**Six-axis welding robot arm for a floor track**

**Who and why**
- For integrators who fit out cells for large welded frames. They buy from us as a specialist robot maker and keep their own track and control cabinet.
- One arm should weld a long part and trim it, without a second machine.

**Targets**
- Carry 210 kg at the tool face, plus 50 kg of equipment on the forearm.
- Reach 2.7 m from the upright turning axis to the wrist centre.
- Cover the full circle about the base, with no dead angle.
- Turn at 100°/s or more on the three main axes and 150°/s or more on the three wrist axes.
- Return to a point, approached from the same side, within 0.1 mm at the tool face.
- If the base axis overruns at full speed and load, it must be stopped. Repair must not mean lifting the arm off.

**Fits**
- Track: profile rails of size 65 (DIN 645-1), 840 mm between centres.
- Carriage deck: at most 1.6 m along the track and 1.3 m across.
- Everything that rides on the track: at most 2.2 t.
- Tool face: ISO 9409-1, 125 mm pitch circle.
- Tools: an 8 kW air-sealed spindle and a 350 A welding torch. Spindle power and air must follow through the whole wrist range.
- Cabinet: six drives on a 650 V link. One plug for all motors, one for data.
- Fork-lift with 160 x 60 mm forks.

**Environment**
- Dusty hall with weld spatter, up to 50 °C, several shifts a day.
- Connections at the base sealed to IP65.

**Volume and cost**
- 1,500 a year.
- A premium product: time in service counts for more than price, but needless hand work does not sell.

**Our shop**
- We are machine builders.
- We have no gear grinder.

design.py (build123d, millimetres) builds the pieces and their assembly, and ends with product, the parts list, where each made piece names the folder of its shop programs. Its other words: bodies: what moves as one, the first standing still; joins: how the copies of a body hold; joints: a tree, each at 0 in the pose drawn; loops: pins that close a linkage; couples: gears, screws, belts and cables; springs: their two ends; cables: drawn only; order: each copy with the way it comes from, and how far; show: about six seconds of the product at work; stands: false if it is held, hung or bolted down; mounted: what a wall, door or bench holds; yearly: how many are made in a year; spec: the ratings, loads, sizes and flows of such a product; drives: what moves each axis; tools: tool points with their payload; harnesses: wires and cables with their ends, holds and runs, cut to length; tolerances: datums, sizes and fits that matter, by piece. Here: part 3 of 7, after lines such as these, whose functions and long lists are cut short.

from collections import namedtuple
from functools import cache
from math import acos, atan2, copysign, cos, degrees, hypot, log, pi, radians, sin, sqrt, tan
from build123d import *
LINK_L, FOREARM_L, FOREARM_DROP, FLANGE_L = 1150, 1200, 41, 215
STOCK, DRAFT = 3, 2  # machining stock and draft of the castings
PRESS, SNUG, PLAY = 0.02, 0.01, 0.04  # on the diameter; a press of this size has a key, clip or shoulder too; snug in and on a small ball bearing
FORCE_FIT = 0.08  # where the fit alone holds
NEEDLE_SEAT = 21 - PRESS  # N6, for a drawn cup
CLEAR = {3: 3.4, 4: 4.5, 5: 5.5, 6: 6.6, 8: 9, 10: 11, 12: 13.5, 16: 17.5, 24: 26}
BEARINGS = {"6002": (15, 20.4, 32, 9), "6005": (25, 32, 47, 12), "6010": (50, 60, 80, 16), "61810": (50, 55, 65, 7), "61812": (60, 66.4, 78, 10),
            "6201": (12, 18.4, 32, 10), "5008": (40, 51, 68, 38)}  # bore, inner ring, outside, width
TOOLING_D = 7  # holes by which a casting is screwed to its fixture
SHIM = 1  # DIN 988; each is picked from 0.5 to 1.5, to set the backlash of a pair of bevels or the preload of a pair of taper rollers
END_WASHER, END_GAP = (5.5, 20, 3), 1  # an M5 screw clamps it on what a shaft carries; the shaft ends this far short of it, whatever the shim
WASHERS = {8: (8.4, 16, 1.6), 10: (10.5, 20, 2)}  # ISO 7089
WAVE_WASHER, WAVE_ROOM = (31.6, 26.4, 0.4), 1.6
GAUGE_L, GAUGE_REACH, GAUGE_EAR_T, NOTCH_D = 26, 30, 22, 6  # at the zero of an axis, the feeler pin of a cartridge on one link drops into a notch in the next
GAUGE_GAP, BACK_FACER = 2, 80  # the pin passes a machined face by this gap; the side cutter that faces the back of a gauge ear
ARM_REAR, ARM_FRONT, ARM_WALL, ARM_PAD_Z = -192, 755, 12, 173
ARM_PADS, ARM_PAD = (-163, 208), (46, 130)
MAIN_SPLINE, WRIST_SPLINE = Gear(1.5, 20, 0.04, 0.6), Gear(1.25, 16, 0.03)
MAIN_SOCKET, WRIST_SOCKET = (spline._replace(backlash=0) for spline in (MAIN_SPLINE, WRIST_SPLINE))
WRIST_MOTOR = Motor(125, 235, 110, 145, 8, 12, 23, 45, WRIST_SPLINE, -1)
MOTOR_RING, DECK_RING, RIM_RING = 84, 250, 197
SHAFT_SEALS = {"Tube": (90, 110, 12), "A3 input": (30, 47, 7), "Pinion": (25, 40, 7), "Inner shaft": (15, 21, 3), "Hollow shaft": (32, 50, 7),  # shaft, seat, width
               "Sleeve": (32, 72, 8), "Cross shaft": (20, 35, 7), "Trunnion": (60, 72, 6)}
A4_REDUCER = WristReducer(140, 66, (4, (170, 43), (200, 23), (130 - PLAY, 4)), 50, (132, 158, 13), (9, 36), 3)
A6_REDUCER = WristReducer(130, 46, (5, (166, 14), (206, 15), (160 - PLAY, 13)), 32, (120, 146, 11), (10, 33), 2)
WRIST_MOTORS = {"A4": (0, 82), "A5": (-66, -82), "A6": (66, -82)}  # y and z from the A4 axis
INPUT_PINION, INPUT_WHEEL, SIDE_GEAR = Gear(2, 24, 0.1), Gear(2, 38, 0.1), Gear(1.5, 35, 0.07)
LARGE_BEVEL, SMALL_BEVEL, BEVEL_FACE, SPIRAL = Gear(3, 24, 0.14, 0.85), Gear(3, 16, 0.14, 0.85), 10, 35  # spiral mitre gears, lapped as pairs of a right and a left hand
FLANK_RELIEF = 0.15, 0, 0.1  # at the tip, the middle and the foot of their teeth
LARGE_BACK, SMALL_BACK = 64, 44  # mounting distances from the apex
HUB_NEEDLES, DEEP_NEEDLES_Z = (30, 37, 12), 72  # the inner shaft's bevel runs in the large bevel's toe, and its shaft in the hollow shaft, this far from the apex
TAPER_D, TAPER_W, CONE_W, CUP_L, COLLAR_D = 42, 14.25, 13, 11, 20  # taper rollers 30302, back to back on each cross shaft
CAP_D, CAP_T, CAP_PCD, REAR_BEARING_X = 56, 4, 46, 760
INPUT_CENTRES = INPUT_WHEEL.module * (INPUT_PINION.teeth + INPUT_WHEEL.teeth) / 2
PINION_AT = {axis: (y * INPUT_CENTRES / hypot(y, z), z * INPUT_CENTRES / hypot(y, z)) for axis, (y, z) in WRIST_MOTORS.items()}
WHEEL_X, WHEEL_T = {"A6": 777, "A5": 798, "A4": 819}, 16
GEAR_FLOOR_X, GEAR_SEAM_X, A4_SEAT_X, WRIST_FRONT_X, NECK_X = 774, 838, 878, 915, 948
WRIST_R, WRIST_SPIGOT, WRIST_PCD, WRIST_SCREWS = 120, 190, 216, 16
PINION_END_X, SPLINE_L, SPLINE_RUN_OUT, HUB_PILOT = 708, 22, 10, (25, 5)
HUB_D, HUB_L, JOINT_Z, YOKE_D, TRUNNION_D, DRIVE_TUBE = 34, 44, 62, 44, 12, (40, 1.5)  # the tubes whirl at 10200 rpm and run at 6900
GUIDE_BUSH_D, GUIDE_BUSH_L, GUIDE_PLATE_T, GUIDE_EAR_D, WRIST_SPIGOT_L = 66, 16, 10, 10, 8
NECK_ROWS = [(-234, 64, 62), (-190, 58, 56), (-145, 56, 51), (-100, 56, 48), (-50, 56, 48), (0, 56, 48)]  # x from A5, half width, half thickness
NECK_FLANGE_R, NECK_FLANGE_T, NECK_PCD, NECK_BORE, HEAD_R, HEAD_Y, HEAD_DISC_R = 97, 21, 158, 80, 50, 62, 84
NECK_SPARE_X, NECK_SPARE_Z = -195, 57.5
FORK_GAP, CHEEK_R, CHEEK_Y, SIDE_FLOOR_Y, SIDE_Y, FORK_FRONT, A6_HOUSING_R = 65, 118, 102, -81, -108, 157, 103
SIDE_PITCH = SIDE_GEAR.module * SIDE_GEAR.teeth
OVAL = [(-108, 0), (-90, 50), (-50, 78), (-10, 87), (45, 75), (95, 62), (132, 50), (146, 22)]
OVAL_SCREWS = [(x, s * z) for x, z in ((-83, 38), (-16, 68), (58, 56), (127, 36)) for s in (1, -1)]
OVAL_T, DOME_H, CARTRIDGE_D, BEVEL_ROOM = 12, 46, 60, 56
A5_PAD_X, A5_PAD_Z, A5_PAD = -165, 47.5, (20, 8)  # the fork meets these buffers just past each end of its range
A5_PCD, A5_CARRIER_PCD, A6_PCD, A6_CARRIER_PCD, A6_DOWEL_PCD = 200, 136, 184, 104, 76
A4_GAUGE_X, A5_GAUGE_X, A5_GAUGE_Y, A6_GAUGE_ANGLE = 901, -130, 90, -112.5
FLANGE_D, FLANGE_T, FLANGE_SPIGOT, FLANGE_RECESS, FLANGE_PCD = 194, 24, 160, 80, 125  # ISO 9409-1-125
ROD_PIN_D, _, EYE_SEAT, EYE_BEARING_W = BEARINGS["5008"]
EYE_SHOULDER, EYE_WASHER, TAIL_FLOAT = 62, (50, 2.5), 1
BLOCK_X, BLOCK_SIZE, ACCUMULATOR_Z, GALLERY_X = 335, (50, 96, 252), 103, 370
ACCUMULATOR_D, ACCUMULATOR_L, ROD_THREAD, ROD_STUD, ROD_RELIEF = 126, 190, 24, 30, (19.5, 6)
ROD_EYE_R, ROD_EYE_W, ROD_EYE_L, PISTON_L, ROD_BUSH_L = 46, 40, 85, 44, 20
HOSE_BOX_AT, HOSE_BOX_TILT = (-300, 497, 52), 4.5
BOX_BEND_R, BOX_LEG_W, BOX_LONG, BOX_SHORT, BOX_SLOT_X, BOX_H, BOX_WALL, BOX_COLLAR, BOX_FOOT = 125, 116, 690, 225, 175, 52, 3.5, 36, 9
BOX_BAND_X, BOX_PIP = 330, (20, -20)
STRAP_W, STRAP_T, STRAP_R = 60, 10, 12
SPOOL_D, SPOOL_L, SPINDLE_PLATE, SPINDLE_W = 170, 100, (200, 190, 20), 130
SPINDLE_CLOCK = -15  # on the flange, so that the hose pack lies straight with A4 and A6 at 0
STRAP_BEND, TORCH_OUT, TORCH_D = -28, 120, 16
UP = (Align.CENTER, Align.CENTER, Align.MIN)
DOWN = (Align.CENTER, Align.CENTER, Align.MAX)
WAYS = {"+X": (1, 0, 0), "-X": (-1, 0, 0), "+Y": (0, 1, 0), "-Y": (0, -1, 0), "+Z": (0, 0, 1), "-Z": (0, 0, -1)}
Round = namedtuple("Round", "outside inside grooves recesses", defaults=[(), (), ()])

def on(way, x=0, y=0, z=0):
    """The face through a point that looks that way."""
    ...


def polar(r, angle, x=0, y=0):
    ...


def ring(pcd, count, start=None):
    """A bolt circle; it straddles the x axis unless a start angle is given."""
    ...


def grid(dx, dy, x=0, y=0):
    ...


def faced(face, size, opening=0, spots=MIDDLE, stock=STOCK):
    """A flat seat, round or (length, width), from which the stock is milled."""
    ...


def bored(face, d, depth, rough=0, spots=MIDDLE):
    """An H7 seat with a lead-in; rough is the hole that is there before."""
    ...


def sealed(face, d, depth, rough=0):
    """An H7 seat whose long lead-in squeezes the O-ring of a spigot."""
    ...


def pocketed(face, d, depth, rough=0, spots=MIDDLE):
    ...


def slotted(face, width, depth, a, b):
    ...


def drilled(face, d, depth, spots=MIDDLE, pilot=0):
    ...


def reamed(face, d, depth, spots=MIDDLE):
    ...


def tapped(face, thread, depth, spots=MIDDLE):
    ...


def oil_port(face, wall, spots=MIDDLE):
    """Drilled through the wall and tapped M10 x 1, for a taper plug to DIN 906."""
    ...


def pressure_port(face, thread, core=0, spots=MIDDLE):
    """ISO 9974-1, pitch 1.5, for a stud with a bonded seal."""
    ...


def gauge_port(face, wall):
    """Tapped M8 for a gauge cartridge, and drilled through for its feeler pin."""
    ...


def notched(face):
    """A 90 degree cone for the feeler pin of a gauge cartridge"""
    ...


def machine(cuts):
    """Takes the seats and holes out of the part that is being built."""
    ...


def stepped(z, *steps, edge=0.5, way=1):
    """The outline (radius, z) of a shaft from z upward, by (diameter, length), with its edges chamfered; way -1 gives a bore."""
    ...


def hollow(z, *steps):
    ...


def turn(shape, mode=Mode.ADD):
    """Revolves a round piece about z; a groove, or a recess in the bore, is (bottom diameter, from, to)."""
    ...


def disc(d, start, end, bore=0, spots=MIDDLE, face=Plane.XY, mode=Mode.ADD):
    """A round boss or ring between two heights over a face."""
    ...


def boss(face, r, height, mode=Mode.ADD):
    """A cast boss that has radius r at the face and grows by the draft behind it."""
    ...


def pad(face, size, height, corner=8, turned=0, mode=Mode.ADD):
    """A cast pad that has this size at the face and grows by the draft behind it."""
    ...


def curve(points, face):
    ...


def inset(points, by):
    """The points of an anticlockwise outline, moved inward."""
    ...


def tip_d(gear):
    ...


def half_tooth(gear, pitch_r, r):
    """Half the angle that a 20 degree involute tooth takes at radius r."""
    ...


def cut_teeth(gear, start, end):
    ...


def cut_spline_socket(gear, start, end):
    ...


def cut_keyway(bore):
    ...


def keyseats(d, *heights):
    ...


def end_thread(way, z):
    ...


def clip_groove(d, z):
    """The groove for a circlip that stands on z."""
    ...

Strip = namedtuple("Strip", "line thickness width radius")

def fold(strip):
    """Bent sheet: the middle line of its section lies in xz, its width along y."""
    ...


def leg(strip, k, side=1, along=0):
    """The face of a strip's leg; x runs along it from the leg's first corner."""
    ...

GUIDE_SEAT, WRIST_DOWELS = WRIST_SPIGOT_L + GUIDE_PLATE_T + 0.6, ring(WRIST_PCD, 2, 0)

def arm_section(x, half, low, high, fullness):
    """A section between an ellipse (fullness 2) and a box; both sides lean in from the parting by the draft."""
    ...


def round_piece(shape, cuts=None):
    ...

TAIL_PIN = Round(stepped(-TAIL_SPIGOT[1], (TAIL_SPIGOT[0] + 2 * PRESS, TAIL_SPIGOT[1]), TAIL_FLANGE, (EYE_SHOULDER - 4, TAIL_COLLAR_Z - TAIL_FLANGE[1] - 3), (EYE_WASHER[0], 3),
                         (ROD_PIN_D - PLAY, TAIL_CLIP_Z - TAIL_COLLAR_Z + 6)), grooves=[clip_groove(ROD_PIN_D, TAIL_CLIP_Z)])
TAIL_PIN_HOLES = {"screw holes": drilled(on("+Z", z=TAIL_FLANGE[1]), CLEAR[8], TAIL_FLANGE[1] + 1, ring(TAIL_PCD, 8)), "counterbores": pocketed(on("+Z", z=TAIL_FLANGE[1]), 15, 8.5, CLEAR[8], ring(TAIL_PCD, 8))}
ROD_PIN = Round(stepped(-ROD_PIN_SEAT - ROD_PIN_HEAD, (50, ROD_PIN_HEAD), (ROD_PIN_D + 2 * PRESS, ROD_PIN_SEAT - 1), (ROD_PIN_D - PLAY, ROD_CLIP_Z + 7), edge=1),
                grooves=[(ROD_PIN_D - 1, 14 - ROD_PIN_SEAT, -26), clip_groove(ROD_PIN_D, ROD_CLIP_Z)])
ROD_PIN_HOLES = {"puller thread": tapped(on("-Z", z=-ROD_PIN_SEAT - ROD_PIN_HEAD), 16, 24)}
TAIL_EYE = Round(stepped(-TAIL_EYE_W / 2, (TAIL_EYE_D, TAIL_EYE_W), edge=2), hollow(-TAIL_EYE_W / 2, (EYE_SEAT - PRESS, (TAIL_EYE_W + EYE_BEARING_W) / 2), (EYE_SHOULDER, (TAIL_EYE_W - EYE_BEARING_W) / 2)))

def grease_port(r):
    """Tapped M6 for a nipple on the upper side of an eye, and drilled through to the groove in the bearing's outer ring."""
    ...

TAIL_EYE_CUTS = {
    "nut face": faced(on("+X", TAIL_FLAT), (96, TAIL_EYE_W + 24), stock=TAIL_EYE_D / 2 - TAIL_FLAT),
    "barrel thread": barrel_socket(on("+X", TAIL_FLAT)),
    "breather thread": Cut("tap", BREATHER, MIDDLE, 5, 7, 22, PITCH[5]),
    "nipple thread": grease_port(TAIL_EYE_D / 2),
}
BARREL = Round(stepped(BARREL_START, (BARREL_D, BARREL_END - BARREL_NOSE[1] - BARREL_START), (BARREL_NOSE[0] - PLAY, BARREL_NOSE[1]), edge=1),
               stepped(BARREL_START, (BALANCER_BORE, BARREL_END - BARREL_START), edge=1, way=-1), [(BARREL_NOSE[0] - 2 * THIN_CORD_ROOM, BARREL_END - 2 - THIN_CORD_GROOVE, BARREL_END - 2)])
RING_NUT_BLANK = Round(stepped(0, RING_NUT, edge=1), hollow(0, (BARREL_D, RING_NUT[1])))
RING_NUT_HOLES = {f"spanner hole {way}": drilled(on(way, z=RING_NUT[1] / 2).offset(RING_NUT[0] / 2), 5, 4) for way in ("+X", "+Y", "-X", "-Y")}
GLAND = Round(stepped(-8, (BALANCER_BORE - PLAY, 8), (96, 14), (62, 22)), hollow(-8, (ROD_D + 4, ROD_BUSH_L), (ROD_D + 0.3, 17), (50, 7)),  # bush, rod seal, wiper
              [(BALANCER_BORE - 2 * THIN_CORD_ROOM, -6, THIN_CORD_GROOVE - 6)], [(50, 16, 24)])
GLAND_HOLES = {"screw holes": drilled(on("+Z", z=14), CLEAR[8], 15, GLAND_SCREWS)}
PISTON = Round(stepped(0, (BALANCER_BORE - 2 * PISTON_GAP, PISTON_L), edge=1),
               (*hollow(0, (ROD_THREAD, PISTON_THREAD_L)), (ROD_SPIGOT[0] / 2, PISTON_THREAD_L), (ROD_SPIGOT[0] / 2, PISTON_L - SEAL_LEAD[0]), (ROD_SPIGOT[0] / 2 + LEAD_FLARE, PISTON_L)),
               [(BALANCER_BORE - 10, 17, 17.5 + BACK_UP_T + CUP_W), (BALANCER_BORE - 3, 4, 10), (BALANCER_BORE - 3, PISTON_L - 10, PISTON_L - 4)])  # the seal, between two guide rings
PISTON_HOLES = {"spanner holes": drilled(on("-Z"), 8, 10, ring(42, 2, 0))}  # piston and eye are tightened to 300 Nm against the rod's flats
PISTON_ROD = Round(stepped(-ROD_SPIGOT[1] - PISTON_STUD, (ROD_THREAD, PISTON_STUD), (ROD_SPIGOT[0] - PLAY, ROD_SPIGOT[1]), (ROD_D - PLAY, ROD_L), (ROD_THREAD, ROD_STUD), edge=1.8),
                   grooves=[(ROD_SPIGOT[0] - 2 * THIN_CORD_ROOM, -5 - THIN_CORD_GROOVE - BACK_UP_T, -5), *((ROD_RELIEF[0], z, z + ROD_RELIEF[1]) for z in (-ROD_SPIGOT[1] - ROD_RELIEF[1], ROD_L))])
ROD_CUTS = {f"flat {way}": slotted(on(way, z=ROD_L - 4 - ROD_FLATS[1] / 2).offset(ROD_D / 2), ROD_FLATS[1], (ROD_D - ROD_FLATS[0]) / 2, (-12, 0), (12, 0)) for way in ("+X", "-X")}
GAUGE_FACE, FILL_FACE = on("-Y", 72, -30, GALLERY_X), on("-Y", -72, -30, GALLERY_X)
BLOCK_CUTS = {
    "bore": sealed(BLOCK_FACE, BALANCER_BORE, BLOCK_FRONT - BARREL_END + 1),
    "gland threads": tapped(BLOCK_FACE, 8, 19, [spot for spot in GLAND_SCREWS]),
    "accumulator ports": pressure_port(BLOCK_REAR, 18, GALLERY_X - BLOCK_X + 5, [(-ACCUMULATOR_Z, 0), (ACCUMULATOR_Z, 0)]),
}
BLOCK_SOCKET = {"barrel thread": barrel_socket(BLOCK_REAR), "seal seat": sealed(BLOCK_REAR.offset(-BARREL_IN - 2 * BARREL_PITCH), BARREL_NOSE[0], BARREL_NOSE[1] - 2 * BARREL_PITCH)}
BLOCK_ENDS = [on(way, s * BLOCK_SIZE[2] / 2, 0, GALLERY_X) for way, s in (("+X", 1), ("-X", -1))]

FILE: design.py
BLOCK_HOLES = {
    **{f"oil gallery {k}": drilled(face, 8.5, BLOCK_SIZE[2] / 2 - 28) for k, face in enumerate(BLOCK_ENDS)},
    **{f"side gallery {k}": drilled(face, 8.5, 30) for k, face in enumerate((GAUGE_FACE, FILL_FACE))},
    **{f"port {k}": pressure_port(face, 12) for k, face in enumerate((*BLOCK_ENDS, GAUGE_FACE, FILL_FACE))},
}
ROD_EYE_CUTS = {"pin way": pocketed(on("+Z", z=ROD_EYE_W / 2), EYE_SHOULDER, ROD_EYE_W + 0.5), "bearing seat": bored(on("+Z", z=ROD_EYE_W / 2), EYE_SEAT - PRESS, EYE_BEARING_W, EYE_SHOULDER)}
ROD_EYE_HOLES = {"rod thread": tapped(on("-X", -ROD_EYE_L), ROD_THREAD, ROD_STUD + 5), "nipple thread": grease_port(ROD_EYE_R)}


def make_tail_pin():
    return round_piece(TAIL_PIN, TAIL_PIN_HOLES)


def make_rod_pin():
    return round_piece(ROD_PIN, ROD_PIN_HOLES)


def make_tail_eye():
    return round_piece(TAIL_EYE, TAIL_EYE_CUTS)


def make_barrel():
    return round_piece(BARREL)


def make_ring_nut():
    return round_piece(RING_NUT_BLANK, RING_NUT_HOLES)


def block_outline():
    half, end = BLOCK_SIZE[1] / 2 + 2, BLOCK_SIZE[2] / 2
    with BuildSketch() as outline:
        Polygon((-end, -30), (-56, -30), (-30, -half), (30, -half), (56, -30), (end, -30), (end, 30), (56, 30), (30, half), (-30, half), (-56, 30), (-end, 30), align=None)
        fillet(outline.vertices(), 12)
    return outline.sketch


def make_cross_block():
    with BuildPart() as block:
        extrude(Pos(0, 0, BLOCK_X) * block_outline(), BLOCK_SIZE[0])
        machine(BLOCK_CUTS | BLOCK_SOCKET | BLOCK_HOLES)
    return block.part


def make_gland():
    return round_piece(GLAND, GLAND_HOLES)


def make_piston():
    return round_piece(PISTON, PISTON_HOLES)


def make_piston_rod():
    return round_piece(PISTON_ROD, ROD_CUTS)


def rod_eye_outline():
    with BuildSketch() as outline:
        Circle(ROD_EYE_R)
        Rectangle(ROD_EYE_L, 48, align=(Align.MAX, Align.CENTER))
        fillet(outline.vertices().filter_by_position(Axis.X, -ROD_EYE_R, -1), 20)
        fillet(outline.vertices().group_by(Axis.X)[0], 3)
    return outline.sketch


def make_rod_eye():
    with BuildPart() as eye:
        extrude(rod_eye_outline(), ROD_EYE_W / 2, both=True)
        machine(ROD_EYE_CUTS | ROD_EYE_HOLES)
    return eye.part


# ================================================================ drive shafts and the wrist's input gears, along z from A3
SPLINE_RELIEF = 16.5
HUB_ON = HUB_PILOT[1] + SPLINE_RUN_OUT + SPLINE_L  # how far a shaft enters the hub of a universal joint
# Bushes and plate hold the hubs on their axes while a motor or the wrist is put on; at work the hubs run clear of them
GUIDE_BUSH = Round(stepped(-GUIDE_BUSH_L, (GUIDE_BUSH_D + FORCE_FIT, GUIDE_BUSH_L), edge=1), stepped(-GUIDE_BUSH_L, (HUB_D + 1, GUIDE_BUSH_L), edge=4, way=-1))
PINION_SHAFTS = {axis: Round(stepped(PINION_END_X, (tip_d(WRIST_SPLINE), SPLINE_L + SPLINE_RUN_OUT), (25 - PLAY, 21), (25 + SNUG, 13), (30, x - GEAR_FLOOR_X - 1), (tip_d(INPUT_PINION), WHEEL_T + 2),
                                     (20, GEAR_SEAM_X - x - WHEEL_T - 1), (15 + SNUG, 9)), grooves=[(SPLINE_RELIEF, PINION_END_X + SPLINE_L, PINION_END_X + SPLINE_L + SPLINE_RUN_OUT)]) for axis, x in WHEEL_X.items()}
WHEEL_BORE = {"A4": 45, "A5": 30, "A6": 15}
WHEEL_BLANKS = {axis: Round(stepped(0, (tip_d(INPUT_WHEEL), WHEEL_T)), hollow(0, (WHEEL_BORE[axis], WHEEL_T))) for axis in ("A4", "A5")}
WHEEL_BLANKS["A6"] = Round(stepped(-3, (20, 3), (tip_d(INPUT_WHEEL), WHEEL_T), (36, 3)), hollow(-3, (WHEEL_BORE["A6"], WHEEL_T + 6)))  # its hub keeps the A5 wheel on
BEVEL_CLIP = 17.5  # from the apex to the circlip of a small bevel
INNER_END, HOLLOW_END = FOREARM_L - BEVEL_CLIP + 2, FOREARM_L - SMALL_BACK - 2
INNER_CLIPS = (GEAR_FLOOR_X - 1, WHEEL_X["A6"] + WHEEL_T + 3, FOREARM_L - SMALL_BACK, FOREARM_L - BEVEL_CLIP - 1)  # one pair holds the wheel, the other the bevel
INNER_START, INNER_SHOULDER, INNER_JOURNAL = REAR_BEARING_X + END_GAP, REAR_BEARING_X + BEARINGS["6201"][3] + SHIM, FOREARM_L - DEEP_NEEDLES_Z - 14
INNER_SHAFT = Round(stepped(INNER_START, (12 - SNUG, INNER_SHOULDER - INNER_START), (15 + SNUG, 25.5), (15 - PLAY, 16.5), (16, INNER_JOURNAL - INNER_SHOULDER - 42),
                            (15 - PLAY, INNER_CLIPS[2] + 0.5 - INNER_JOURNAL), (15 + SNUG, INNER_END - INNER_CLIPS[2] - 0.5)), grooves=[clip_groove(15, z) for z in INNER_CLIPS])
INNER_KEYS, INNER_THREAD = (WHEEL_X["A6"] + WHEEL_T / 2, FOREARM_L - 31), end_thread("-Z", INNER_START)
HOLLOW_D, HOLLOW_NEEDLES = 32, (39, 20)  # behind its wheel it runs in a needle bearing in the A4 eccentric shaft
HOLLOW_SHAFT = Round(stepped(WHEEL_X["A5"], (30 + PRESS, WHEEL_T), (HOLLOW_D - PLAY, FOREARM_L - LARGE_BACK + SHIM - WHEEL_X["A5"] - WHEEL_T), (30 + PRESS, HOLLOW_END - FOREARM_L + LARGE_BACK - SHIM)),
                     hollow(WHEEL_X["A5"], (NEEDLE_SEAT, 6), (20, FOREARM_L - DEEP_NEEDLES_Z - WHEEL_X["A5"] - 18), (NEEDLE_SEAT, 12), (21.6, HOLLOW_END - FOREARM_L + DEEP_NEEDLES_Z)))
HOLLOW_KEYS = (WHEEL_X["A5"] + WHEEL_T / 2, HOLLOW_END - 9)
SLEEVE_START = NECK_X + 4.2
BEARING_SLEEVE = Round(stepped(SLEEVE_START, (NECK_BORE - 0.2, FOREARM_L - LARGE_BACK - SLEEVE_START)), hollow(SLEEVE_START, (72, FOREARM_L - LARGE_BACK - SLEEVE_START)))


def make_guide_bush():
    return round_piece(GUIDE_BUSH)


def make_guide_plate():
    with BuildPart() as plate:
        with BuildSketch() as plan:
            Circle(WRIST_SPIGOT / 2 - 0.1)
            with Locations((0, WRIST_SPIGOT / 2 - 5)):
                SlotCenterToCenter(10, GUIDE_EAR_D - 0.2, rotation=90)
            with Locations(*PINION_AT.values()):
                Circle(HUB_D / 2 + 0.5, mode=Mode.SUBTRACT)
            Circle(CAP_D / 2 + 2, mode=Mode.SUBTRACT)
        extrude(plan.sketch, GUIDE_PLATE_T)
    return plate.part


def yoke(face, slot=0):
    """The two ears of a universal joint, which reach back from its centre on this face; their eyes lie on its x axis."""
    with BuildPart() as ears:
        with BuildSketch(Plane.YZ):
            SlotCenterPoint((0, -20), (0, 0), TRUNNION_D + 8)
            if slot:
                SlotCenterToCenter(slot, TRUNNION_D, rotation=90, mode=Mode.SUBTRACT)
            else:
                Circle(TRUNNION_D / 2, mode=Mode.SUBTRACT)
        extrude(amount=YOKE_D, both=True)
        disc(YOKE_D, HUB_L - JOINT_Z, 20, YOKE_D - 16, mode=Mode.INTERSECT)
        disc(YOKE_D, HUB_L - JOINT_Z - 5, HUB_L - JOINT_Z + 2)
    with Locations(face.location):
        add(ears.part)


def joint_hub():
    """The mouth, on z = 0, runs on the shaft's pilot and keeps the grease in the spline; the socket's floor is sprung, and takes up the length."""
    with BuildPart() as hub:
        turn(Round(stepped(0, (HUB_D, HUB_L), edge=1)))
        yoke(on("+Z", z=JOINT_Z))
        turn(Round(stepped(0, (HUB_PILOT[0], HUB_ON - SPLINE_L), edge=1.5, way=-1)[:2] + ((HUB_PILOT[0] / 2, HUB_ON - SPLINE_L),)), Mode.SUBTRACT)
        cut_spline_socket(WRIST_SOCKET, HUB_ON - SPLINE_L, HUB_ON)
        disc(18.5, 0, HUB_ON, mode=Mode.SUBTRACT)
    return hub.part


def joint_cross():
    with BuildPart() as cross:
        with Locations((0, 0, JOINT_Z)):
            Box(16, 16, TRUNNION_D + 2)
        for way in ("+X", "+Y"):
            disc(TRUNNION_D - PRESS, 2 - YOKE_D / 2, YOKE_D / 2 - 2, face=on(way, z=JOINT_Z))
    return cross.part


def cardan_length(axis):
    """From joint centre to joint centre."""
    return hypot(PINION_END_X - ARM_REAR - WRIST_MOTOR.shaft - 2 * (JOINT_Z - HUB_ON), hypot(*WRIST_MOTORS[axis]) - INPUT_CENTRES)


def cardan_tube(axis):
    half = cardan_length(axis) / 2
    with BuildPart() as tube:
        disc(DRIVE_TUBE[0], 20 - half, half - 20)
        for way in ("+Z", "-Z"):
            yoke(Plane((0, 0, 0), x_dir=(0, 1, 0), z_dir=WAYS[way]).offset(half), 2.6)
        disc(DRIVE_TUBE[0] - 2 * DRIVE_TUBE[1], 24 - half, half - 24, mode=Mode.SUBTRACT)
        disc(4, 0, half, mode=Mode.SUBTRACT)
    return tube.part


def pinion_shaft(axis):
    with BuildPart() as shaft:
        turn(PINION_SHAFTS[axis])
        cut_teeth(WRIST_SPLINE, PINION_END_X, PINION_END_X + SPLINE_L + 1)
        cut_teeth(INPUT_PINION, WHEEL_X[axis] - 1, WHEEL_X[axis] + WHEEL_T + 1)
    return shaft.part


def keyed_wheel(blank, gear, bore, start, end):
    with BuildPart() as wheel:
        turn(blank)
        cut_keyway(bore)
        cut_teeth(gear, start, end)
    return wheel.part


def make_a4_pinion_shaft():
    return pinion_shaft("A4")


def make_a5_pinion_shaft():
    return pinion_shaft("A5")


def make_a6_pinion_shaft():
    return pinion_shaft("A6")


def make_a4_wheel():
    return keyed_wheel(WHEEL_BLANKS["A4"], INPUT_WHEEL, WHEEL_BORE["A4"], 0, WHEEL_T)


def make_a5_wheel():
    return keyed_wheel(WHEEL_BLANKS["A5"], INPUT_WHEEL, WHEEL_BORE["A5"], 0, WHEEL_T)


def make_a6_wheel():
    return keyed_wheel(WHEEL_BLANKS["A6"], INPUT_WHEEL, WHEEL_BORE["A6"], 0, WHEEL_T)


def make_inner_shaft():
    return round_piece(INNER_SHAFT, keyseats(15, *INNER_KEYS) | INNER_THREAD)


def make_hollow_shaft():
    return round_piece(HOLLOW_SHAFT, keyseats(30, *HOLLOW_KEYS))


def make_bearing_sleeve():
    return round_piece(BEARING_SLEEVE)


PINIONS = list(PINION_AT.values())
PINIONS_BEHIND = [(x, -y) for x, y in PINIONS]
A4_SCREWS = [polar(55, angle) for angle in (-20, 5, 30, 55, 125, 150, 175, 200, 270)]
A4_DOWELS = [polar(55, angle) for angle in (90, 305)]
HOUSING_SCREWS, CAP_SCREWS, GEAR_BACK = ring(WRIST_PCD, 2, 45), ring(CAP_PCD, 4), on("-Z", z=ARM_FRONT - WRIST_SPIGOT_L)
GEAR_PLUGS = [Plane((0, s * WRIST_R, 806), x_dir=(1, 0, 0), z_dir=(0, s, 0)) for s in (1, -1)]
GEAR_HOUSING = Round(stepped(ARM_FRONT - WRIST_SPIGOT_L, (WRIST_SPIGOT - 2 * PLAY, WRIST_SPIGOT_L), (2 * WRIST_R, GEAR_SEAM_X - ARM_FRONT), edge=1), ((0, ARM_FRONT - 8), (0, GEAR_FLOOR_X), (95, GEAR_FLOOR_X), (97.5, GEAR_SEAM_X)))
GEAR_HOUSING_CUTS = {
    "seal seats": bored(on("+Z", z=GEAR_FLOOR_X), 40, 28, spots=PINIONS),
    "pinion bearing seats": bored(on("+Z", z=GEAR_FLOOR_X), 47, 12, 40, PINIONS),  # all outer rings slide in, so that no press goes through the balls
    "shaft way": pocketed(on("+Z", z=GEAR_FLOOR_X), 27, 6),
    "screw holes": drilled(on("+Z", z=GEAR_SEAM_X), CLEAR[8], GEAR_SEAM_X - ARM_FRONT + STOCK + 1, ring(WRIST_PCD, WRIST_SCREWS)),
    "dowel holes": reamed(on("+Z", z=GEAR_SEAM_X), 8, 12, WRIST_DOWELS),
    "housing threads": tapped(on("+Z", z=GEAR_SEAM_X), 8, 24, HOUSING_SCREWS),
    "O-ring seat": pocketed(on("+Z", z=GEAR_SEAM_X), RIM_RING + 4, 1.55, 194),
}
GEAR_BACK_CUTS = {
    "shaft bearing seat": bored(GEAR_BACK, 32, INNER_SHOULDER - SHIM - GEAR_BACK.origin.Z, 27),
    "cap threads": tapped(GEAR_BACK, 5, 14, CAP_SCREWS),
    "forearm dowel holes": reamed(on("-Z", z=ARM_FRONT), 10, 11, WRIST_DOWELS),
}
BEARING_CAP = Round(stepped(GEAR_BACK.origin.Z - REAR_BEARING_X, (32 - PLAY, REAR_BEARING_X - GEAR_BACK.origin.Z), (CAP_D, CAP_T)))
CAP_CUTS = {"hollow": pocketed(on("-Z", z=BEARING_CAP.outside[0][1]), 27, 10), "screw holes": drilled(on("-Z"), CLEAR[5], CAP_T + 1, CAP_SCREWS)}
GEAR_HOUSING_HOLES = {f"oil hole {k}": oil_port(face, 30) for k, face in enumerate(GEAR_PLUGS)}

REDUCER_HOUSING = Round(stepped(GEAR_SEAM_X, (2 * WRIST_R - 2, A4_SEAT_X - GEAR_SEAM_X), (2 * WRIST_R - 4, WRIST_FRONT_X - A4_SEAT_X), edge=1),
                        hollow(GEAR_SEAM_X, (58, A4_SEAT_X - GEAR_SEAM_X), (A4_REDUCER.carrier, 3), (176, WRIST_FRONT_X - A4_SEAT_X - 3)))
REDUCER_HOUSING_CUTS = {
    "bearing seats": bored(on("-Z", z=GEAR_SEAM_X), 32, 9 + WAVE_ROOM, spots=PINIONS_BEHIND),  # the rings slide, and wave washers take up the end float
    "A4 shaft bearing seat": bored(on("-Z", z=GEAR_SEAM_X), 65, 7, 58),
    "carrier holes": drilled(on("-Z", z=GEAR_SEAM_X), CLEAR[10], A4_SEAT_X - GEAR_SEAM_X + 1, [(x, -y) for x, y in A4_SCREWS]),
    "counterbores": pocketed(on("-Z", z=GEAR_SEAM_X), WASHERS[10][1] + 1, 11 + WASHERS[10][2], CLEAR[10], [(x, -y) for x, y in A4_SCREWS]),
    "screw holes": drilled(on("-Z", z=GEAR_SEAM_X), CLEAR[8], WRIST_FRONT_X - GEAR_SEAM_X + 0.5, ring(WRIST_PCD, WRIST_SCREWS)),
    "dowel holes": reamed(on("-Z", z=GEAR_SEAM_X), 8, 13, WRIST_DOWELS),
    "carrier pin holes": reamed(on("+Z", z=A4_SEAT_X), 10, 10, A4_DOWELS),
}
REDUCER_HOUSING_HOLES = {
    "gauge thread": gauge_port(on("+Y", 0, WRIST_R - 2, A4_GAUGE_X), GAUGE_REACH),
    "housing holes": drilled(on("+Z", z=WRIST_FRONT_X), CLEAR[8], WRIST_FRONT_X - GEAR_SEAM_X + 0.5, HOUSING_SCREWS),
}


def make_gear_housing():
    return round_piece(GEAR_HOUSING, GEAR_HOUSING_CUTS | GEAR_BACK_CUTS | GEAR_HOUSING_HOLES)


def make_bearing_cap():
    return round_piece(BEARING_CAP, CAP_CUTS)


def make_reducer_housing():
    return round_piece(REDUCER_HOUSING, REDUCER_HOUSING_CUTS | REDUCER_HOUSING_HOLES)


# ================================================================ wrist neck and fork, about the wrist centre
NECK_FOOT, NECK_GAUGE = on("-X", NECK_X - FOREARM_L), on("+Y", A5_GAUGE_X, A5_GAUGE_Y - GAUGE_REACH - GAUGE_GAP)
NECK_SPARES = [on(way, NECK_SPARE_X).offset(NECK_SPARE_Z) for way in ("+Z", "-Z")]  # threads for a hose holder, shut by screws
NECK_CUTS = {
    "foot": faced(NECK_FOOT, 2 * NECK_FLANGE_R + 6, 70),
    "pilot": bored(NECK_FOOT, 130, 4.5, 70),
    "shaft bore": bored(NECK_FOOT.offset(-4.5), NECK_BORE, FOREARM_L - NECK_X - 52.5, 72),
    "gear way": pocketed(on("-X", -48), 77.5, 8, 72),
    "foot holes": drilled(NECK_FOOT, CLEAR[8], NECK_FLANGE_T + 1, ring(NECK_PCD, 16)),
    "reducer face": faced(on("+Y", y=HEAD_Y), 2 * HEAD_DISC_R + 6, 70),
    "gauge face": faced(NECK_GAUGE, 36),
    "reducer pilot": bored(on("+Y", y=HEAD_Y), NECK_BORE + 6, 4, NECK_BORE),
    "carrier threads": tapped(on("+Y", y=HEAD_Y), 10, 17, ring(A5_CARRIER_PCD, 12)),
    "cartridge seat": bored(on("-Y", y=-HEAD_Y), CARTRIDGE_D, HEAD_Y - 40, CARTRIDGE_D - 5),
    **{f"buffer seat {way}": pocketed(on(way, A5_PAD_X).offset(A5_PAD_Z + A5_PAD[1]), A5_PAD[0] + 0.2, A5_PAD[1]) for way in ("+Z", "-Z")},
    **{f"screw seat {k}": pocketed(face, 10, 4) for k, face in enumerate(NECK_SPARES)},
}
NECK_PLUGS = [on(way).offset(HEAD_R) for way in ("+Z", "-Z")]
NECK_HOLES = {"notch": notched(NECK_GAUGE), **{f"oil hole {k}": oil_port(face, 14) for k, face in enumerate(NECK_PLUGS)},
              **{f"spare thread {k}": tapped(face.offset(-4), 5, 7) for k, face in enumerate(NECK_SPARES)}}


@cache
def neck_skin():
    with BuildPart() as skin:
        loft([arm_section(x, wide, -thick, thick, 2.3) for x, wide, thick in NECK_ROWS])
        with Locations(NECK_FOOT.offset(STOCK).location):
            Cone(NECK_FLANGE_R - 5, NECK_FLANGE_R, NECK_FLANGE_T + STOCK, align=DOWN)
        disc(2 * HEAD_R, -HEAD_Y, HEAD_Y, face=on("+Y"))
        disc(2 * HEAD_DISC_R, HEAD_Y - 22, HEAD_Y + STOCK, face=on("+Y"))
        boss(NECK_GAUGE.offset(STOCK), 8, 10)
    return skin.part


@cache
def neck_room():
    with BuildPart() as room:
        disc(72, NECK_X - FOREARM_L + 20, 12, face=NECK_FOOT)
        disc(NECK_BORE + 1, 5, 43, face=on("-X"))
        disc(NECK_BORE, -41, HEAD_Y + 12, face=on("+Y"))
        disc(CARTRIDGE_D - 5, 30, HEAD_Y + 12, face=on("-Y"))
    return room.part


def make_wrist_neck():
    with BuildPart() as neck:
        add(neck_skin())
        add(neck_room(), mode=Mode.SUBTRACT)
        machine(NECK_CUTS | NECK_HOLES)
    return neck.part


SIDE_FACE, SIDE_FLOOR, FORK_FACE = on("-Y", y=SIDE_Y), on("-Y", y=SIDE_FLOOR_Y), on("+X", FORK_FRONT)
FORK_CUTS = {
    "cover face": faced(on("-Y", 20, SIDE_Y), (262, 182)),
    "gear room": slotted(SIDE_FACE, 69, SIDE_FLOOR_Y - SIDE_Y, (0, 0), (2 * SIDE_PITCH, 0)),
    "bearing way": pocketed(SIDE_FACE, 84, SIDE_FLOOR_Y - SIDE_Y, 60),
    "bearing seat": bored(SIDE_FLOOR, 78, 10),
    "seal seat": bored(SIDE_FLOOR.offset(-10), 72, 7),
    "idler pin hole": reamed(SIDE_FLOOR, 15, 17, [(SIDE_PITCH, 0)]),
    "cartridge seat": bored(SIDE_FLOOR, CARTRIDGE_D, 40, BEVEL_ROOM, [(2 * SIDE_PITCH, 0)]),
    "cover threads": tapped(SIDE_FACE, 6, 15, OVAL_SCREWS),
    "A5 reducer face": faced(on("+Y", y=CHEEK_Y), 2 * CHEEK_R + 6, 160),
    "A5 reducer seat": sealed(on("+Y", y=CHEEK_Y), 180, CHEEK_Y - FORK_GAP + 1, 174),
    "A5 reducer threads": tapped(on("+Y", y=CHEEK_Y), 8, 21, ring(A5_PCD, 16)),
    "gauge seat": pocketed(on("+Y", A5_GAUGE_X, A5_GAUGE_Y + STOCK), 22, STOCK),
    "A6 reducer face": faced(FORK_FACE, 2 * A6_HOUSING_R + 6),
    "A6 reducer seat": sealed(FORK_FACE, 160, 14, BEVEL_ROOM),
    "A6 reducer threads": tapped(FORK_FACE, 8, 15, ring(A6_PCD, 16)),
}
FRONT_TOOLING = [polar(A6_PCD / 2, s * angle) for s in (1, -1) for angle in (67.5, 112.5)]
FORK_TOOLING = {
    "cover side": drilled(SIDE_FACE.offset(STOCK), TOOLING_D, 48, [(20, -62), (20, 62), (-62, 0)]),
    "reducer side": drilled(on("+Y", y=CHEEK_Y + STOCK), TOOLING_D, 42, grid(83, 200)),
    "front": drilled(FORK_FACE.offset(STOCK), TOOLING_D, 32, FRONT_TOOLING),
    "front, sunk": drilled(FORK_FACE.offset(STOCK), 17, 9, FRONT_TOOLING, TOOLING_D),
}
FORK_PLUGS = [Plane((OVAL[5][0], (SIDE_FLOOR_Y + SIDE_Y) / 2, s * OVAL[5][1]), x_dir=(0, 1, 0), z_dir=(0.26, 0, s)) for s in (1, -1)]
A6_GAUGE_AT = polar(A6_PCD / 2, A6_GAUGE_ANGLE)
FORK_HOLES = {
    "gauge thread": gauge_port(on("+Y", A5_GAUGE_X, A5_GAUGE_Y), A5_GAUGE_Y - FORK_GAP),
    "A6 gauge way": drilled(FORK_FACE, 17, 30, [A6_GAUGE_AT]),
    **{f"oil hole {k}": oil_port(face.offset(1), 33) for k, face in enumerate(FORK_PLUGS)},
}


def oval(by, face):
    return curve(inset([*OVAL[::-1], *((x, -z) for x, z in OVAL[1:])], by), face)


@cache
def fork_skin():
    with BuildPart() as skin:
        with BuildSketch(Plane.XY):  # the cone clears the neck at both ends of A5
            Polygon((95, 0), (95, 36), (141, A6_HOUSING_R), (FORK_FRONT + STOCK, A6_HOUSING_R), (FORK_FRONT + STOCK, 0), align=None)
        revolve(axis=Axis.X)
        with BuildSketch(on("+Y", y=FORK_GAP)):
            Circle(CHEEK_R)
            Polygon(polar(CHEEK_R, -74), (145, -74), (148, 0), (145, 74), polar(CHEEK_R, 74), align=None)
        extrude(amount=CHEEK_Y + STOCK - FORK_GAP)
        with BuildSketch(on("+Y", y=FORK_GAP)):  # ear for the A5 gauge cartridge
            Polygon((A5_GAUGE_X - 11, 0), (A5_GAUGE_X - 8, -10), (8 - CHEEK_R, -18), (8 - CHEEK_R, 18), (A5_GAUGE_X - 8, 10), align=None)
        extrude(amount=A5_GAUGE_Y + STOCK - FORK_GAP)
        extrude(oval(0, on("-Y", y=-FORK_GAP)), -SIDE_Y + STOCK - FORK_GAP, dir=(0, -1, 0))
        disc(72, -FORK_GAP - 5, 37, face=on("+Y", 2 * SIDE_PITCH))
    return skin.part


@cache
def fork_room():
    with BuildPart() as room:
        disc(174, 38, CHEEK_Y + 12, face=on("+Y"))
        disc(BEVEL_ROOM, SIDE_Y - 12, 30, face=on("+Y", 2 * SIDE_PITCH))
        disc(66, SIDE_Y - 12, 12 - FORK_GAP, face=on("+Y"))
        with BuildSketch(SIDE_FLOOR.offset(STOCK)):
            SlotCenterPoint((SIDE_PITCH, 0), (0, 0), 62)
        extrude(amount=SIDE_FLOOR_Y - SIDE_Y + 9)
        disc(BEVEL_ROOM + 2, -46, 12, face=FORK_FACE)
        disc(160 - 2 * STOCK, STOCK - 14, 12, face=FORK_FACE)
    return room.part


def make_wrist_fork():
    with BuildPart() as fork:
        add(fork_skin())
        add(fork_room(), mode=Mode.SUBTRACT)
        machine(FORK_TOOLING | FORK_CUTS | FORK_HOLES)
    return fork.part


OVAL_CUTS = {"joint face": faced(on("-Z", 20), (262, 182)), "screw room": pocketed(on("-Z"), 24, 7.5, spots=[(0, 0), (2 * SIDE_PITCH, 0)])}
OVAL_HOLES = {"screw holes": drilled(on("+Z", z=OVAL_T), CLEAR[6], OVAL_T + STOCK + 1, OVAL_SCREWS), "counterbores": pocketed(on("+Z", z=OVAL_T), 12, 5, CLEAR[6], OVAL_SCREWS)}


@cache
def oval_cover_skin():
    with BuildPart() as skin:
        loft([oval(0, Plane.XY.offset(-STOCK)), oval(1.5, Plane.XY.offset(OVAL_T))], ruled=True)
        fillet(skin.faces().sort_by(Axis.Z)[-1].edges(), 7)
    return skin.part


def make_oval_cover():
    with BuildPart() as cover:
        add(oval_cover_skin())
        machine(OVAL_CUTS | OVAL_HOLES)
    return cover.part


DOME_SCREWS = ring(A5_PCD, 16)[1::4]
DOME_SEAT, DOME_STOCK = 9, 0.4
DOME_HOLES = {"screw holes": drilled(on("+Z", z=DOME_SEAT), CLEAR[8], DOME_SEAT + 1, DOME_SCREWS)}


def dome(radius, height, start):
    with BuildSketch(Plane.XZ) as half:
        with Locations((0, -STOCK - 2)):
            Ellipse(radius, height + 1)
        with Locations((0, start)):
            Rectangle(2 * radius, height - STOCK - 2 - start, align=Align.MIN, mode=Mode.INTERSECT)
    revolve(half.sketch, Axis.Z)


@cache
def dome_skin():
    with BuildPart() as skin:
        dome(CHEEK_R + 0.5, DOME_H + STOCK + 3, -DOME_STOCK)
        for x, y in DOME_SCREWS:
            boss(on("-Z", x, y, DOME_SEAT), 7.5, DOME_H, Mode.SUBTRACT)
            boss(on("-Z", x, y, -1), CLEAR[8] / 2 - 0.5, DOME_H, Mode.SUBTRACT)
    return skin.part


@cache
def dome_room():
    with BuildPart() as room:
        dome(CHEEK_R - 5, DOME_H, -1)
        for x, y in DOME_SCREWS:
            pad(on("-Z", 1.07 * x, 1.07 * y, -1), (34, 20), DOME_H, 9.5, -degrees(atan2(y, x)), Mode.SUBTRACT)
    return room.part


def make_dome_cover():
    with BuildPart() as cover:
        add(dome_skin())
        add(dome_room(), mode=Mode.SUBTRACT)
        split(bisect_by=Plane.XY)
        machine(DOME_HOLES)
    return cover.part


def on_cone(gear, across, up, scale=1):
    """A point on the back cone of a mitre gear whose apex is the origin, from the pitch point on +x."""
    r = gear.module * gear.teeth / 2
    return Vector(r + up * sqrt(0.5), across, r - up * sqrt(0.5)) * scale


def toe(gear):
    return 1 - BEVEL_FACE / (gear.module * gear.teeth * sqrt(0.5))


def on_spiral(gear, hand, across, up, scale):
    """That point, carried along a tooth that crosses the pitch cone's rays at the spiral angle."""
    return on_cone(gear, across, up, scale).rotate(Axis.Z, hand * degrees(tan(radians(SPIRAL)) * sqrt(2) * log(2 * scale / (1 + toe(gear)))))


def bevel_gap(gear):
    """One side of a tooth gap on the back cone, from tip to foot: (across, up)."""
    pitch_r = gear.module * gear.teeth * sqrt(0.5)
    radii = [pitch_r + up * gear.module for up in (1.1, 0.2, -0.65)]
    angles = [pi * gear.module / (2 * pitch_r) - half_tooth(gear, pitch_r, r) for r in radii]
    return [(r * sin(a) + relief, r * cos(a) - pitch_r) for r, a, relief in zip(radii, angles, FLANK_RELIEF)]


def bevel_root(gear):
    """The corners of the curve that rounds the gap from foot to foot."""
    half, foot = bevel_gap(gear)[-1]
    return [(s * half, foot - down * gear.module) for s, down in ((1, 0), (1, 0.5), (-1, 0.5), (-1, 0))]


def bevel_blank(gear, bore, *hub, recess=None):
    """A recess in the toe is (diameter, distance of its floor from the apex)."""
    toe_root, toe_tip, heel_tip, heel_root = [(round(p.X, 2), round(p.Z, 2)) for p in (on_cone(gear, 0, up * gear.module, s) for up, s in ((-1.1, toe(gear)), (gear.addendum, toe(gear)), (gear.addendum, 1), (-1.8, 1)))]
    back = heel_root[1] + sum(length for _, length in hub)
    bores = [(recess[0], recess[1] - toe_root[1]), (bore, back - recess[1])] if recess else [(bore, back - toe_root[1])]
    return Round((toe_tip, heel_tip, heel_root, *stepped(heel_root[1] - 1, (200, 1), *hub)[3:]), (toe_tip, toe_root, *hollow(toe_root[1], *bores)))


def heel(gear):
    return round(on_cone(gear, 0, -1.8 * gear.module).Z, 2)


LARGE_HUB = (57, LARGE_BACK - SHIM - 16 - heel(LARGE_BEVEL)), (50 + PRESS, 16)
LARGE_BEVEL_BLANK = bevel_blank(LARGE_BEVEL, 30, *LARGE_HUB, recess=(HUB_NEEDLES[1] - PRESS, SMALL_BACK - SHIM))
A5_BEVEL_BLANK = bevel_blank(LARGE_BEVEL, 30, *LARGE_HUB)
SMALL_BEVEL_BLANK = bevel_blank(SMALL_BEVEL, 15, (HUB_NEEDLES[0] - PLAY, SMALL_BACK - SHIM - heel(SMALL_BEVEL)))


@cache
def bevel(gear, hand, blank, bore):
    side, sections = bevel_gap(gear), []
    for k in range(5):
        scale = toe(gear) - 0.04 + k * (1.09 - toe(gear)) / 4
        flanks = [Edge.make_three_point_arc(*(on_spiral(gear, hand, s * u, v, scale) for u, v in side)) for s in (1, -1)]
        root = Edge.make_bezier(*(on_spiral(gear, hand, u, v, scale) for u, v in bevel_root(gear)))
        sections.append(Face(Wire([*flanks, root, Edge.make_line(flanks[0] @ 0, flanks[1] @ 0)])))
    with BuildPart() as wheel:
        turn(blank)
        cut_keyway(bore)
        gap = loft(sections, mode=Mode.PRIVATE)
        with PolarLocations(0, gear.teeth, 180 / gear.teeth):
            add(gap, mode=Mode.SUBTRACT)
    return wheel.part


def make_large_bevel():
    with BuildPart() as wheel:
        mirror(make_a5_bevel(), about=Plane.XZ)
        turn(Round(LARGE_BEVEL_BLANK.inside[2:]), Mode.SUBTRACT)
    return wheel.part


def make_a5_bevel():
    return bevel(LARGE_BEVEL, -1, A5_BEVEL_BLANK, 30)


def make_small_bevel():
    return bevel(SMALL_BEVEL, 1, SMALL_BEVEL_BLANK, 15)


def make_cross_bevel():
    with BuildPart() as wheel:
        mirror(make_small_bevel(), about=Plane.XZ)
    return wheel.part


# the cross shafts lie along z from their bevel's apex
CARTRIDGE_END, SIDE_HUB, SIDE_TEETH, SMALL_TOE = 84, (87, 106), (88, 102), SMALL_BEVEL_BLANK.inside[1][1]
CUP_SEATS = SMALL_BACK + TAPER_W, SIDE_HUB[0] - TAPER_W
CARTRIDGE = Round(stepped(SMALL_BACK - 2, (CARTRIDGE_D + PRESS, 2 - SIDE_FLOOR_Y - SMALL_BACK), (66, CARTRIDGE_END + SIDE_FLOOR_Y)),
                  hollow(SMALL_BACK - 2, (TAPER_D - PRESS, TAPER_W + 2), (SHAFT_SEALS["Cross shaft"][1], CUP_SEATS[1] - CUP_SEATS[0]), (TAPER_D - PRESS, CARTRIDGE_END - CUP_SEATS[1])))
CROSS_ENDS, CROSS_COLLAR = (SMALL_TOE + END_GAP, SIDE_HUB[1] - END_GAP), (SMALL_BACK + CONE_W, SIDE_HUB[0] - CONE_W - SHIM)
CROSS_SHAFT = Round(stepped(CROSS_ENDS[0], (15 + SNUG, CROSS_COLLAR[0] - CROSS_ENDS[0]), (COLLAR_D - PLAY, CROSS_COLLAR[1] - CROSS_COLLAR[0]), (15 + SNUG, CROSS_ENDS[1] - CROSS_COLLAR[1])))
CROSS_KEYS, CROSS_THREADS = (31, 95.5), end_thread("-Z", CROSS_ENDS[0]) | end_thread("+Z", CROSS_ENDS[1])
SIDE_GEAR_BLANK = Round(stepped(SIDE_HUB[0], (24, SIDE_TEETH[0] - SIDE_HUB[0]), (tip_d(SIDE_GEAR), SIDE_TEETH[1] - SIDE_TEETH[0]), (24, SIDE_HUB[1] - SIDE_TEETH[1])), hollow(SIDE_HUB[0], (15, SIDE_HUB[1] - SIDE_HUB[0])))
IDLER_BLANK = Round(stepped(SIDE_TEETH[0] + 1, (tip_d(SIDE_GEAR), 12)), hollow(SIDE_TEETH[0] + 1, (NEEDLE_SEAT, 12)))
IDLER_PIN = Round(stepped(FORK_GAP + 1, (15 + 2 * PRESS, -SIDE_FLOOR_Y - FORK_GAP - 1), (24, SIDE_TEETH[0] + SIDE_FLOOR_Y + 0.8), (15 - PLAY, 16)), grooves=[clip_groove(15, SIDE_TEETH[0] + 13.2)])
TOOL_FLANGE = Round(stepped(-FLANGE_T - 3, (FLANGE_D, FLANGE_T - 5), (FLANGE_SPIGOT - PLAY, 8), edge=1), hollow(-FLANGE_T - 3, (A6_REDUCER.carrier, 3), (60, FLANGE_T - 8), (FLANGE_RECESS, 8)),
                    grooves=((FLANGE_D - 4, 5 - FLANGE_T, 7 - FLANGE_T),))
FLANGE_CUTS = {
    "tool threads": tapped(on("+Z"), 10, 16, ring(FLANGE_PCD, 12, 0)[1:]),
    "pin hole": reamed(on("+Z"), 10, 10, ring(FLANGE_PCD, 12, 0)[:1]),
    "screw holes": drilled(on("+Z"), CLEAR[10], FLANGE_T + 1, ring(A6_CARRIER_PCD, 12)),
    "counterbores": pocketed(on("+Z"), 18, 11, CLEAR[10], ring(A6_CARRIER_PCD, 12)),
    "dowel holes": reamed(on("-Z", z=-FLANGE_T), 10, 10, ring(A6_DOWEL_PCD, 2, 0)),
    "notch": notched(on("-Z", -A6_GAUGE_AT[1], A6_GAUGE_AT[0], -FLANGE_T - 3)),
}


def make_bearing_cartridge():
    return round_piece(CARTRIDGE)


def make_cross_shaft():
    return round_piece(CROSS_SHAFT, keyseats(15, *CROSS_KEYS) | CROSS_THREADS)


def make_side_gear():
    return keyed_wheel(SIDE_GEAR_BLANK, SIDE_GEAR, 15, *SIDE_TEETH)


def make_idler():
    with BuildPart() as idler:
        turn(IDLER_BLANK)
        cut_teeth(SIDE_GEAR, *SIDE_TEETH)
    return idler.part


def make_idler_pin():
    return round_piece(IDLER_PIN)


def make_tool_flange():
    return round_piece(TOOL_FLANGE, FLANGE_CUTS)


# ================================================================ tool
TOOL_SCREWS = ring(FLANGE_PCD, 6)
SPINDLE_SCREWS = grid(150, SPINDLE_W + 30)
TOOL_ADAPTER = Round(stepped(-6, (FLANGE_RECESS - 2 * PLAY, 6), (SPOOL_D, SPOOL_L), edge=1.5), hollow(-6, (60, SPOOL_L + 6)))
TOOL_ADAPTER_CUTS = {
    "screw holes": drilled(on("+Z", z=SPOOL_L), CLEAR[10], SPOOL_L + 1, TOOL_SCREWS),
    "counterbores": pocketed(on("+Z", z=SPOOL_L), 18, 13, CLEAR[10], TOOL_SCREWS),
    "plate threads": tapped(on("+Z", z=SPOOL_L), 10, 24, ring(140, 6, 0)),
    "pin hole": reamed(on("-Z"), 10, 11, ring(FLANGE_PCD, 1, 0)),
}
SPINDLE_PLATE_CUTS = {
    "screw holes": drilled(on("+Z", z=SPINDLE_PLATE[2]), CLEAR[10], SPINDLE_PLATE[2] + 1, ring(140, 6, -SPINDLE_CLOCK)),
    "counterbores": pocketed(on("+Z", z=SPINDLE_PLATE[2]), 18, 11, CLEAR[10], ring(140, 6, -SPINDLE_CLOCK)),
    "spindle threads": tapped(on("+Z", z=SPINDLE_PLATE[2]), 10, SPINDLE_PLATE[2] + 3, SPINDLE_SCREWS),
}
TORCH_STRAP = Strip([(-45, STRAP_T / 2), (55, STRAP_T / 2), polar(TORCH_OUT - 30, STRAP_BEND, 55, STRAP_T / 2)], STRAP_T, 30, STRAP_R)
TORCH_SEAT = leg(TORCH_STRAP, 1)
TORCH_STRAP_HOLES = {"nose holes": drilled(on("+Z", z=STRAP_T), CLEAR[6], STRAP_T + 1, [(-30, 0), (18, 0)]), "clamp holes": drilled(TORCH_SEAT, CLEAR[6], STRAP_T + 1, [(TORCH_OUT - 58, 0), (TORCH_OUT - 42, 0)])}
TORCH_CLAMP, TORCH_CLAMP_X, SLIT_W = (76, 30, 20), -12, 2
TORCH_CLAMP_CUTS = {"torch bore": reamed(on("-Z"), TORCH_D, TORCH_CLAMP[2] + 0.5), "strap threads": tapped(on("-Z"), 6, 13, [(-40, 0), (-24, 0)])}
TORCH_CLAMP_HOLES = {"screw hole": drilled(on("+Y", 17, TORCH_CLAMP[1] / 2, TORCH_CLAMP[2] / 2), CLEAR[6], TORCH_CLAMP[1] / 2), "screw thread": tapped(on("-Y", 17, -TORCH_CLAMP[1] / 2, TORCH_CLAMP[2] / 2), 6, TORCH_CLAMP[1] / 2 + 2.5)}


def make_tool_adapter():
    return round_piece(TOOL_ADAPTER, TOOL_ADAPTER_CUTS)


def make_spindle_plate():
    with BuildPart() as plate:
        with BuildSketch():
            RectangleRounded(*SPINDLE_PLATE[:2], 12)
        extrude(amount=SPINDLE_PLATE[2])
        machine(SPINDLE_PLATE_CUTS)
    return plate.part


def bracket(strip, holes):
    with BuildPart() as piece:
        fold(strip)
        machine(holes)
    return piece.part


def make_torch_strap():
    return bracket(TORCH_STRAP, TORCH_STRAP_HOLES)


def make_torch_clamp():
    with BuildPart() as clamp:
        with Locations((TORCH_CLAMP_X, 0, 0)):
            Box(*TORCH_CLAMP, align=UP)
        Box(40, SLIT_W, 3 * TORCH_CLAMP[2], align=(Align.MIN, Align.CENTER, Align.CENTER), mode=Mode.SUBTRACT)
        machine(TORCH_CLAMP_CUTS | TORCH_CLAMP_HOLES)
    return clamp.part


# ================================================================ hose packs
HOSE_BOX = Pos(*HOSE_BOX_AT) * Rot(0, HOSE_BOX_TILT, 0) * Rot(90, 0, 0)  # on the forearm; its z looks at the robot
STRAP_END = HOSE_BOX_AT[1] - BOX_H - BOX_FOOT - STRAP_T / 2
STRAP_TOP = ARM_PAD_Z + STRAP_T
CARRIER_STRAPS = Strip([(-70, STRAP_TOP - STRAP_T / 2), (STRAP_END, STRAP_TOP - STRAP_T / 2), (STRAP_END, 120)], STRAP_T, STRAP_W, STRAP_R)
STRAP_MOUNT_Z, STRAP_MOUNTS = 148, (-15, 15)
STRAP_CLAMPS = (130, 235)
CARRIER_STRAP_HOLES = {"pad holes": drilled(on("+Z", z=STRAP_TOP), CLEAR[10], STRAP_T, [(-45, 0), (45, 0)])}
CARRIER_STRAP_THREADS = {"clamp threads": tapped(on("+Z", z=STRAP_TOP), 10, STRAP_T + 3, [(y, 0) for y in STRAP_CLAMPS]), "box threads": tapped(on("+X", STRAP_END + STRAP_T / 2), 8, STRAP_T + 3, [(y, STRAP_MOUNT_Z) for y in STRAP_MOUNTS])}
BOX_FEET, BOX_SCREWS = ([tuple((HOSE_BOX.inverse() * Pos(x + step, 0, STRAP_MOUNT_Z)).position)[:2] for x in ARM_PADS for step in steps] for steps in ((0,), STRAP_MOUNTS))
BOX_R = BOX_BEND_R + BOX_LEG_W / 2
BOX_LUGS = [*(polar(BOX_R + 6, angle) for angle in (95, 150, 215)), (BOX_SHORT - 30, -BOX_R - 6), *((x, BOX_BEND_R + s * (BOX_LEG_W / 2 + 6)) for x in (BOX_BAND_X, BOX_LONG - 30) for s in (1, -1))]
BOX_MOUTHS = [(BOX_LONG, BOX_BEND_R), (BOX_SHORT, -BOX_BEND_R)]
# The hose is anchored in the short leg. As it is pulled out of the long one, its bend runs forward to the slot between the legs
LUG_H, SEAT_RIB_X, SEAT_RAIL_Y, SEAT_RAIL_W, SHUT_OFF = BOX_WALL, 30, 27, 1.4, 4
MOUTH_RIBS = (2, 10, 20, 25.4, 35)  # inside the mouths: the hose slides on them, and in the short leg the close pair holds a grip ring


def box_outline(by, face):
    leg_r = BOX_BEND_R - BOX_LEG_W / 2 + by
    with BuildSketch(face) as outline:
        with BuildLine():
            r = BOX_R - by
            ThreePointArc((0, r), (-r, 0), (0, -r))
            FilletPolyline((0, -r), (BOX_SHORT - by, -r), (BOX_SHORT - by, -leg_r), (BOX_SLOT_X, -leg_r), radius=36 - by)
            ThreePointArc((BOX_SLOT_X, -leg_r), (BOX_SLOT_X - leg_r, 0), (BOX_SLOT_X, leg_r))
            FilletPolyline((BOX_SLOT_X, leg_r), (BOX_LONG - by, leg_r), (BOX_LONG - by, r), (0, r), radius=36 - by)
        make_face()
    return outline.sketch


def collar(d, start, end, y, draft=DRAFT / 3):
    """A half round along x above the parting, with drafted ends."""
    with BuildPart() as half:
        disc(d, start, end, face=on("+X", y=y))
        lean = d * tan(radians(draft))
        with BuildSketch(on("-Y", y=y)):
            Polygon((start, 0), (end, 0), (end - lean, d), (start + lean, d), align=None)
        extrude(amount=d, both=True, mode=Mode.INTERSECT)
    add(half.part)
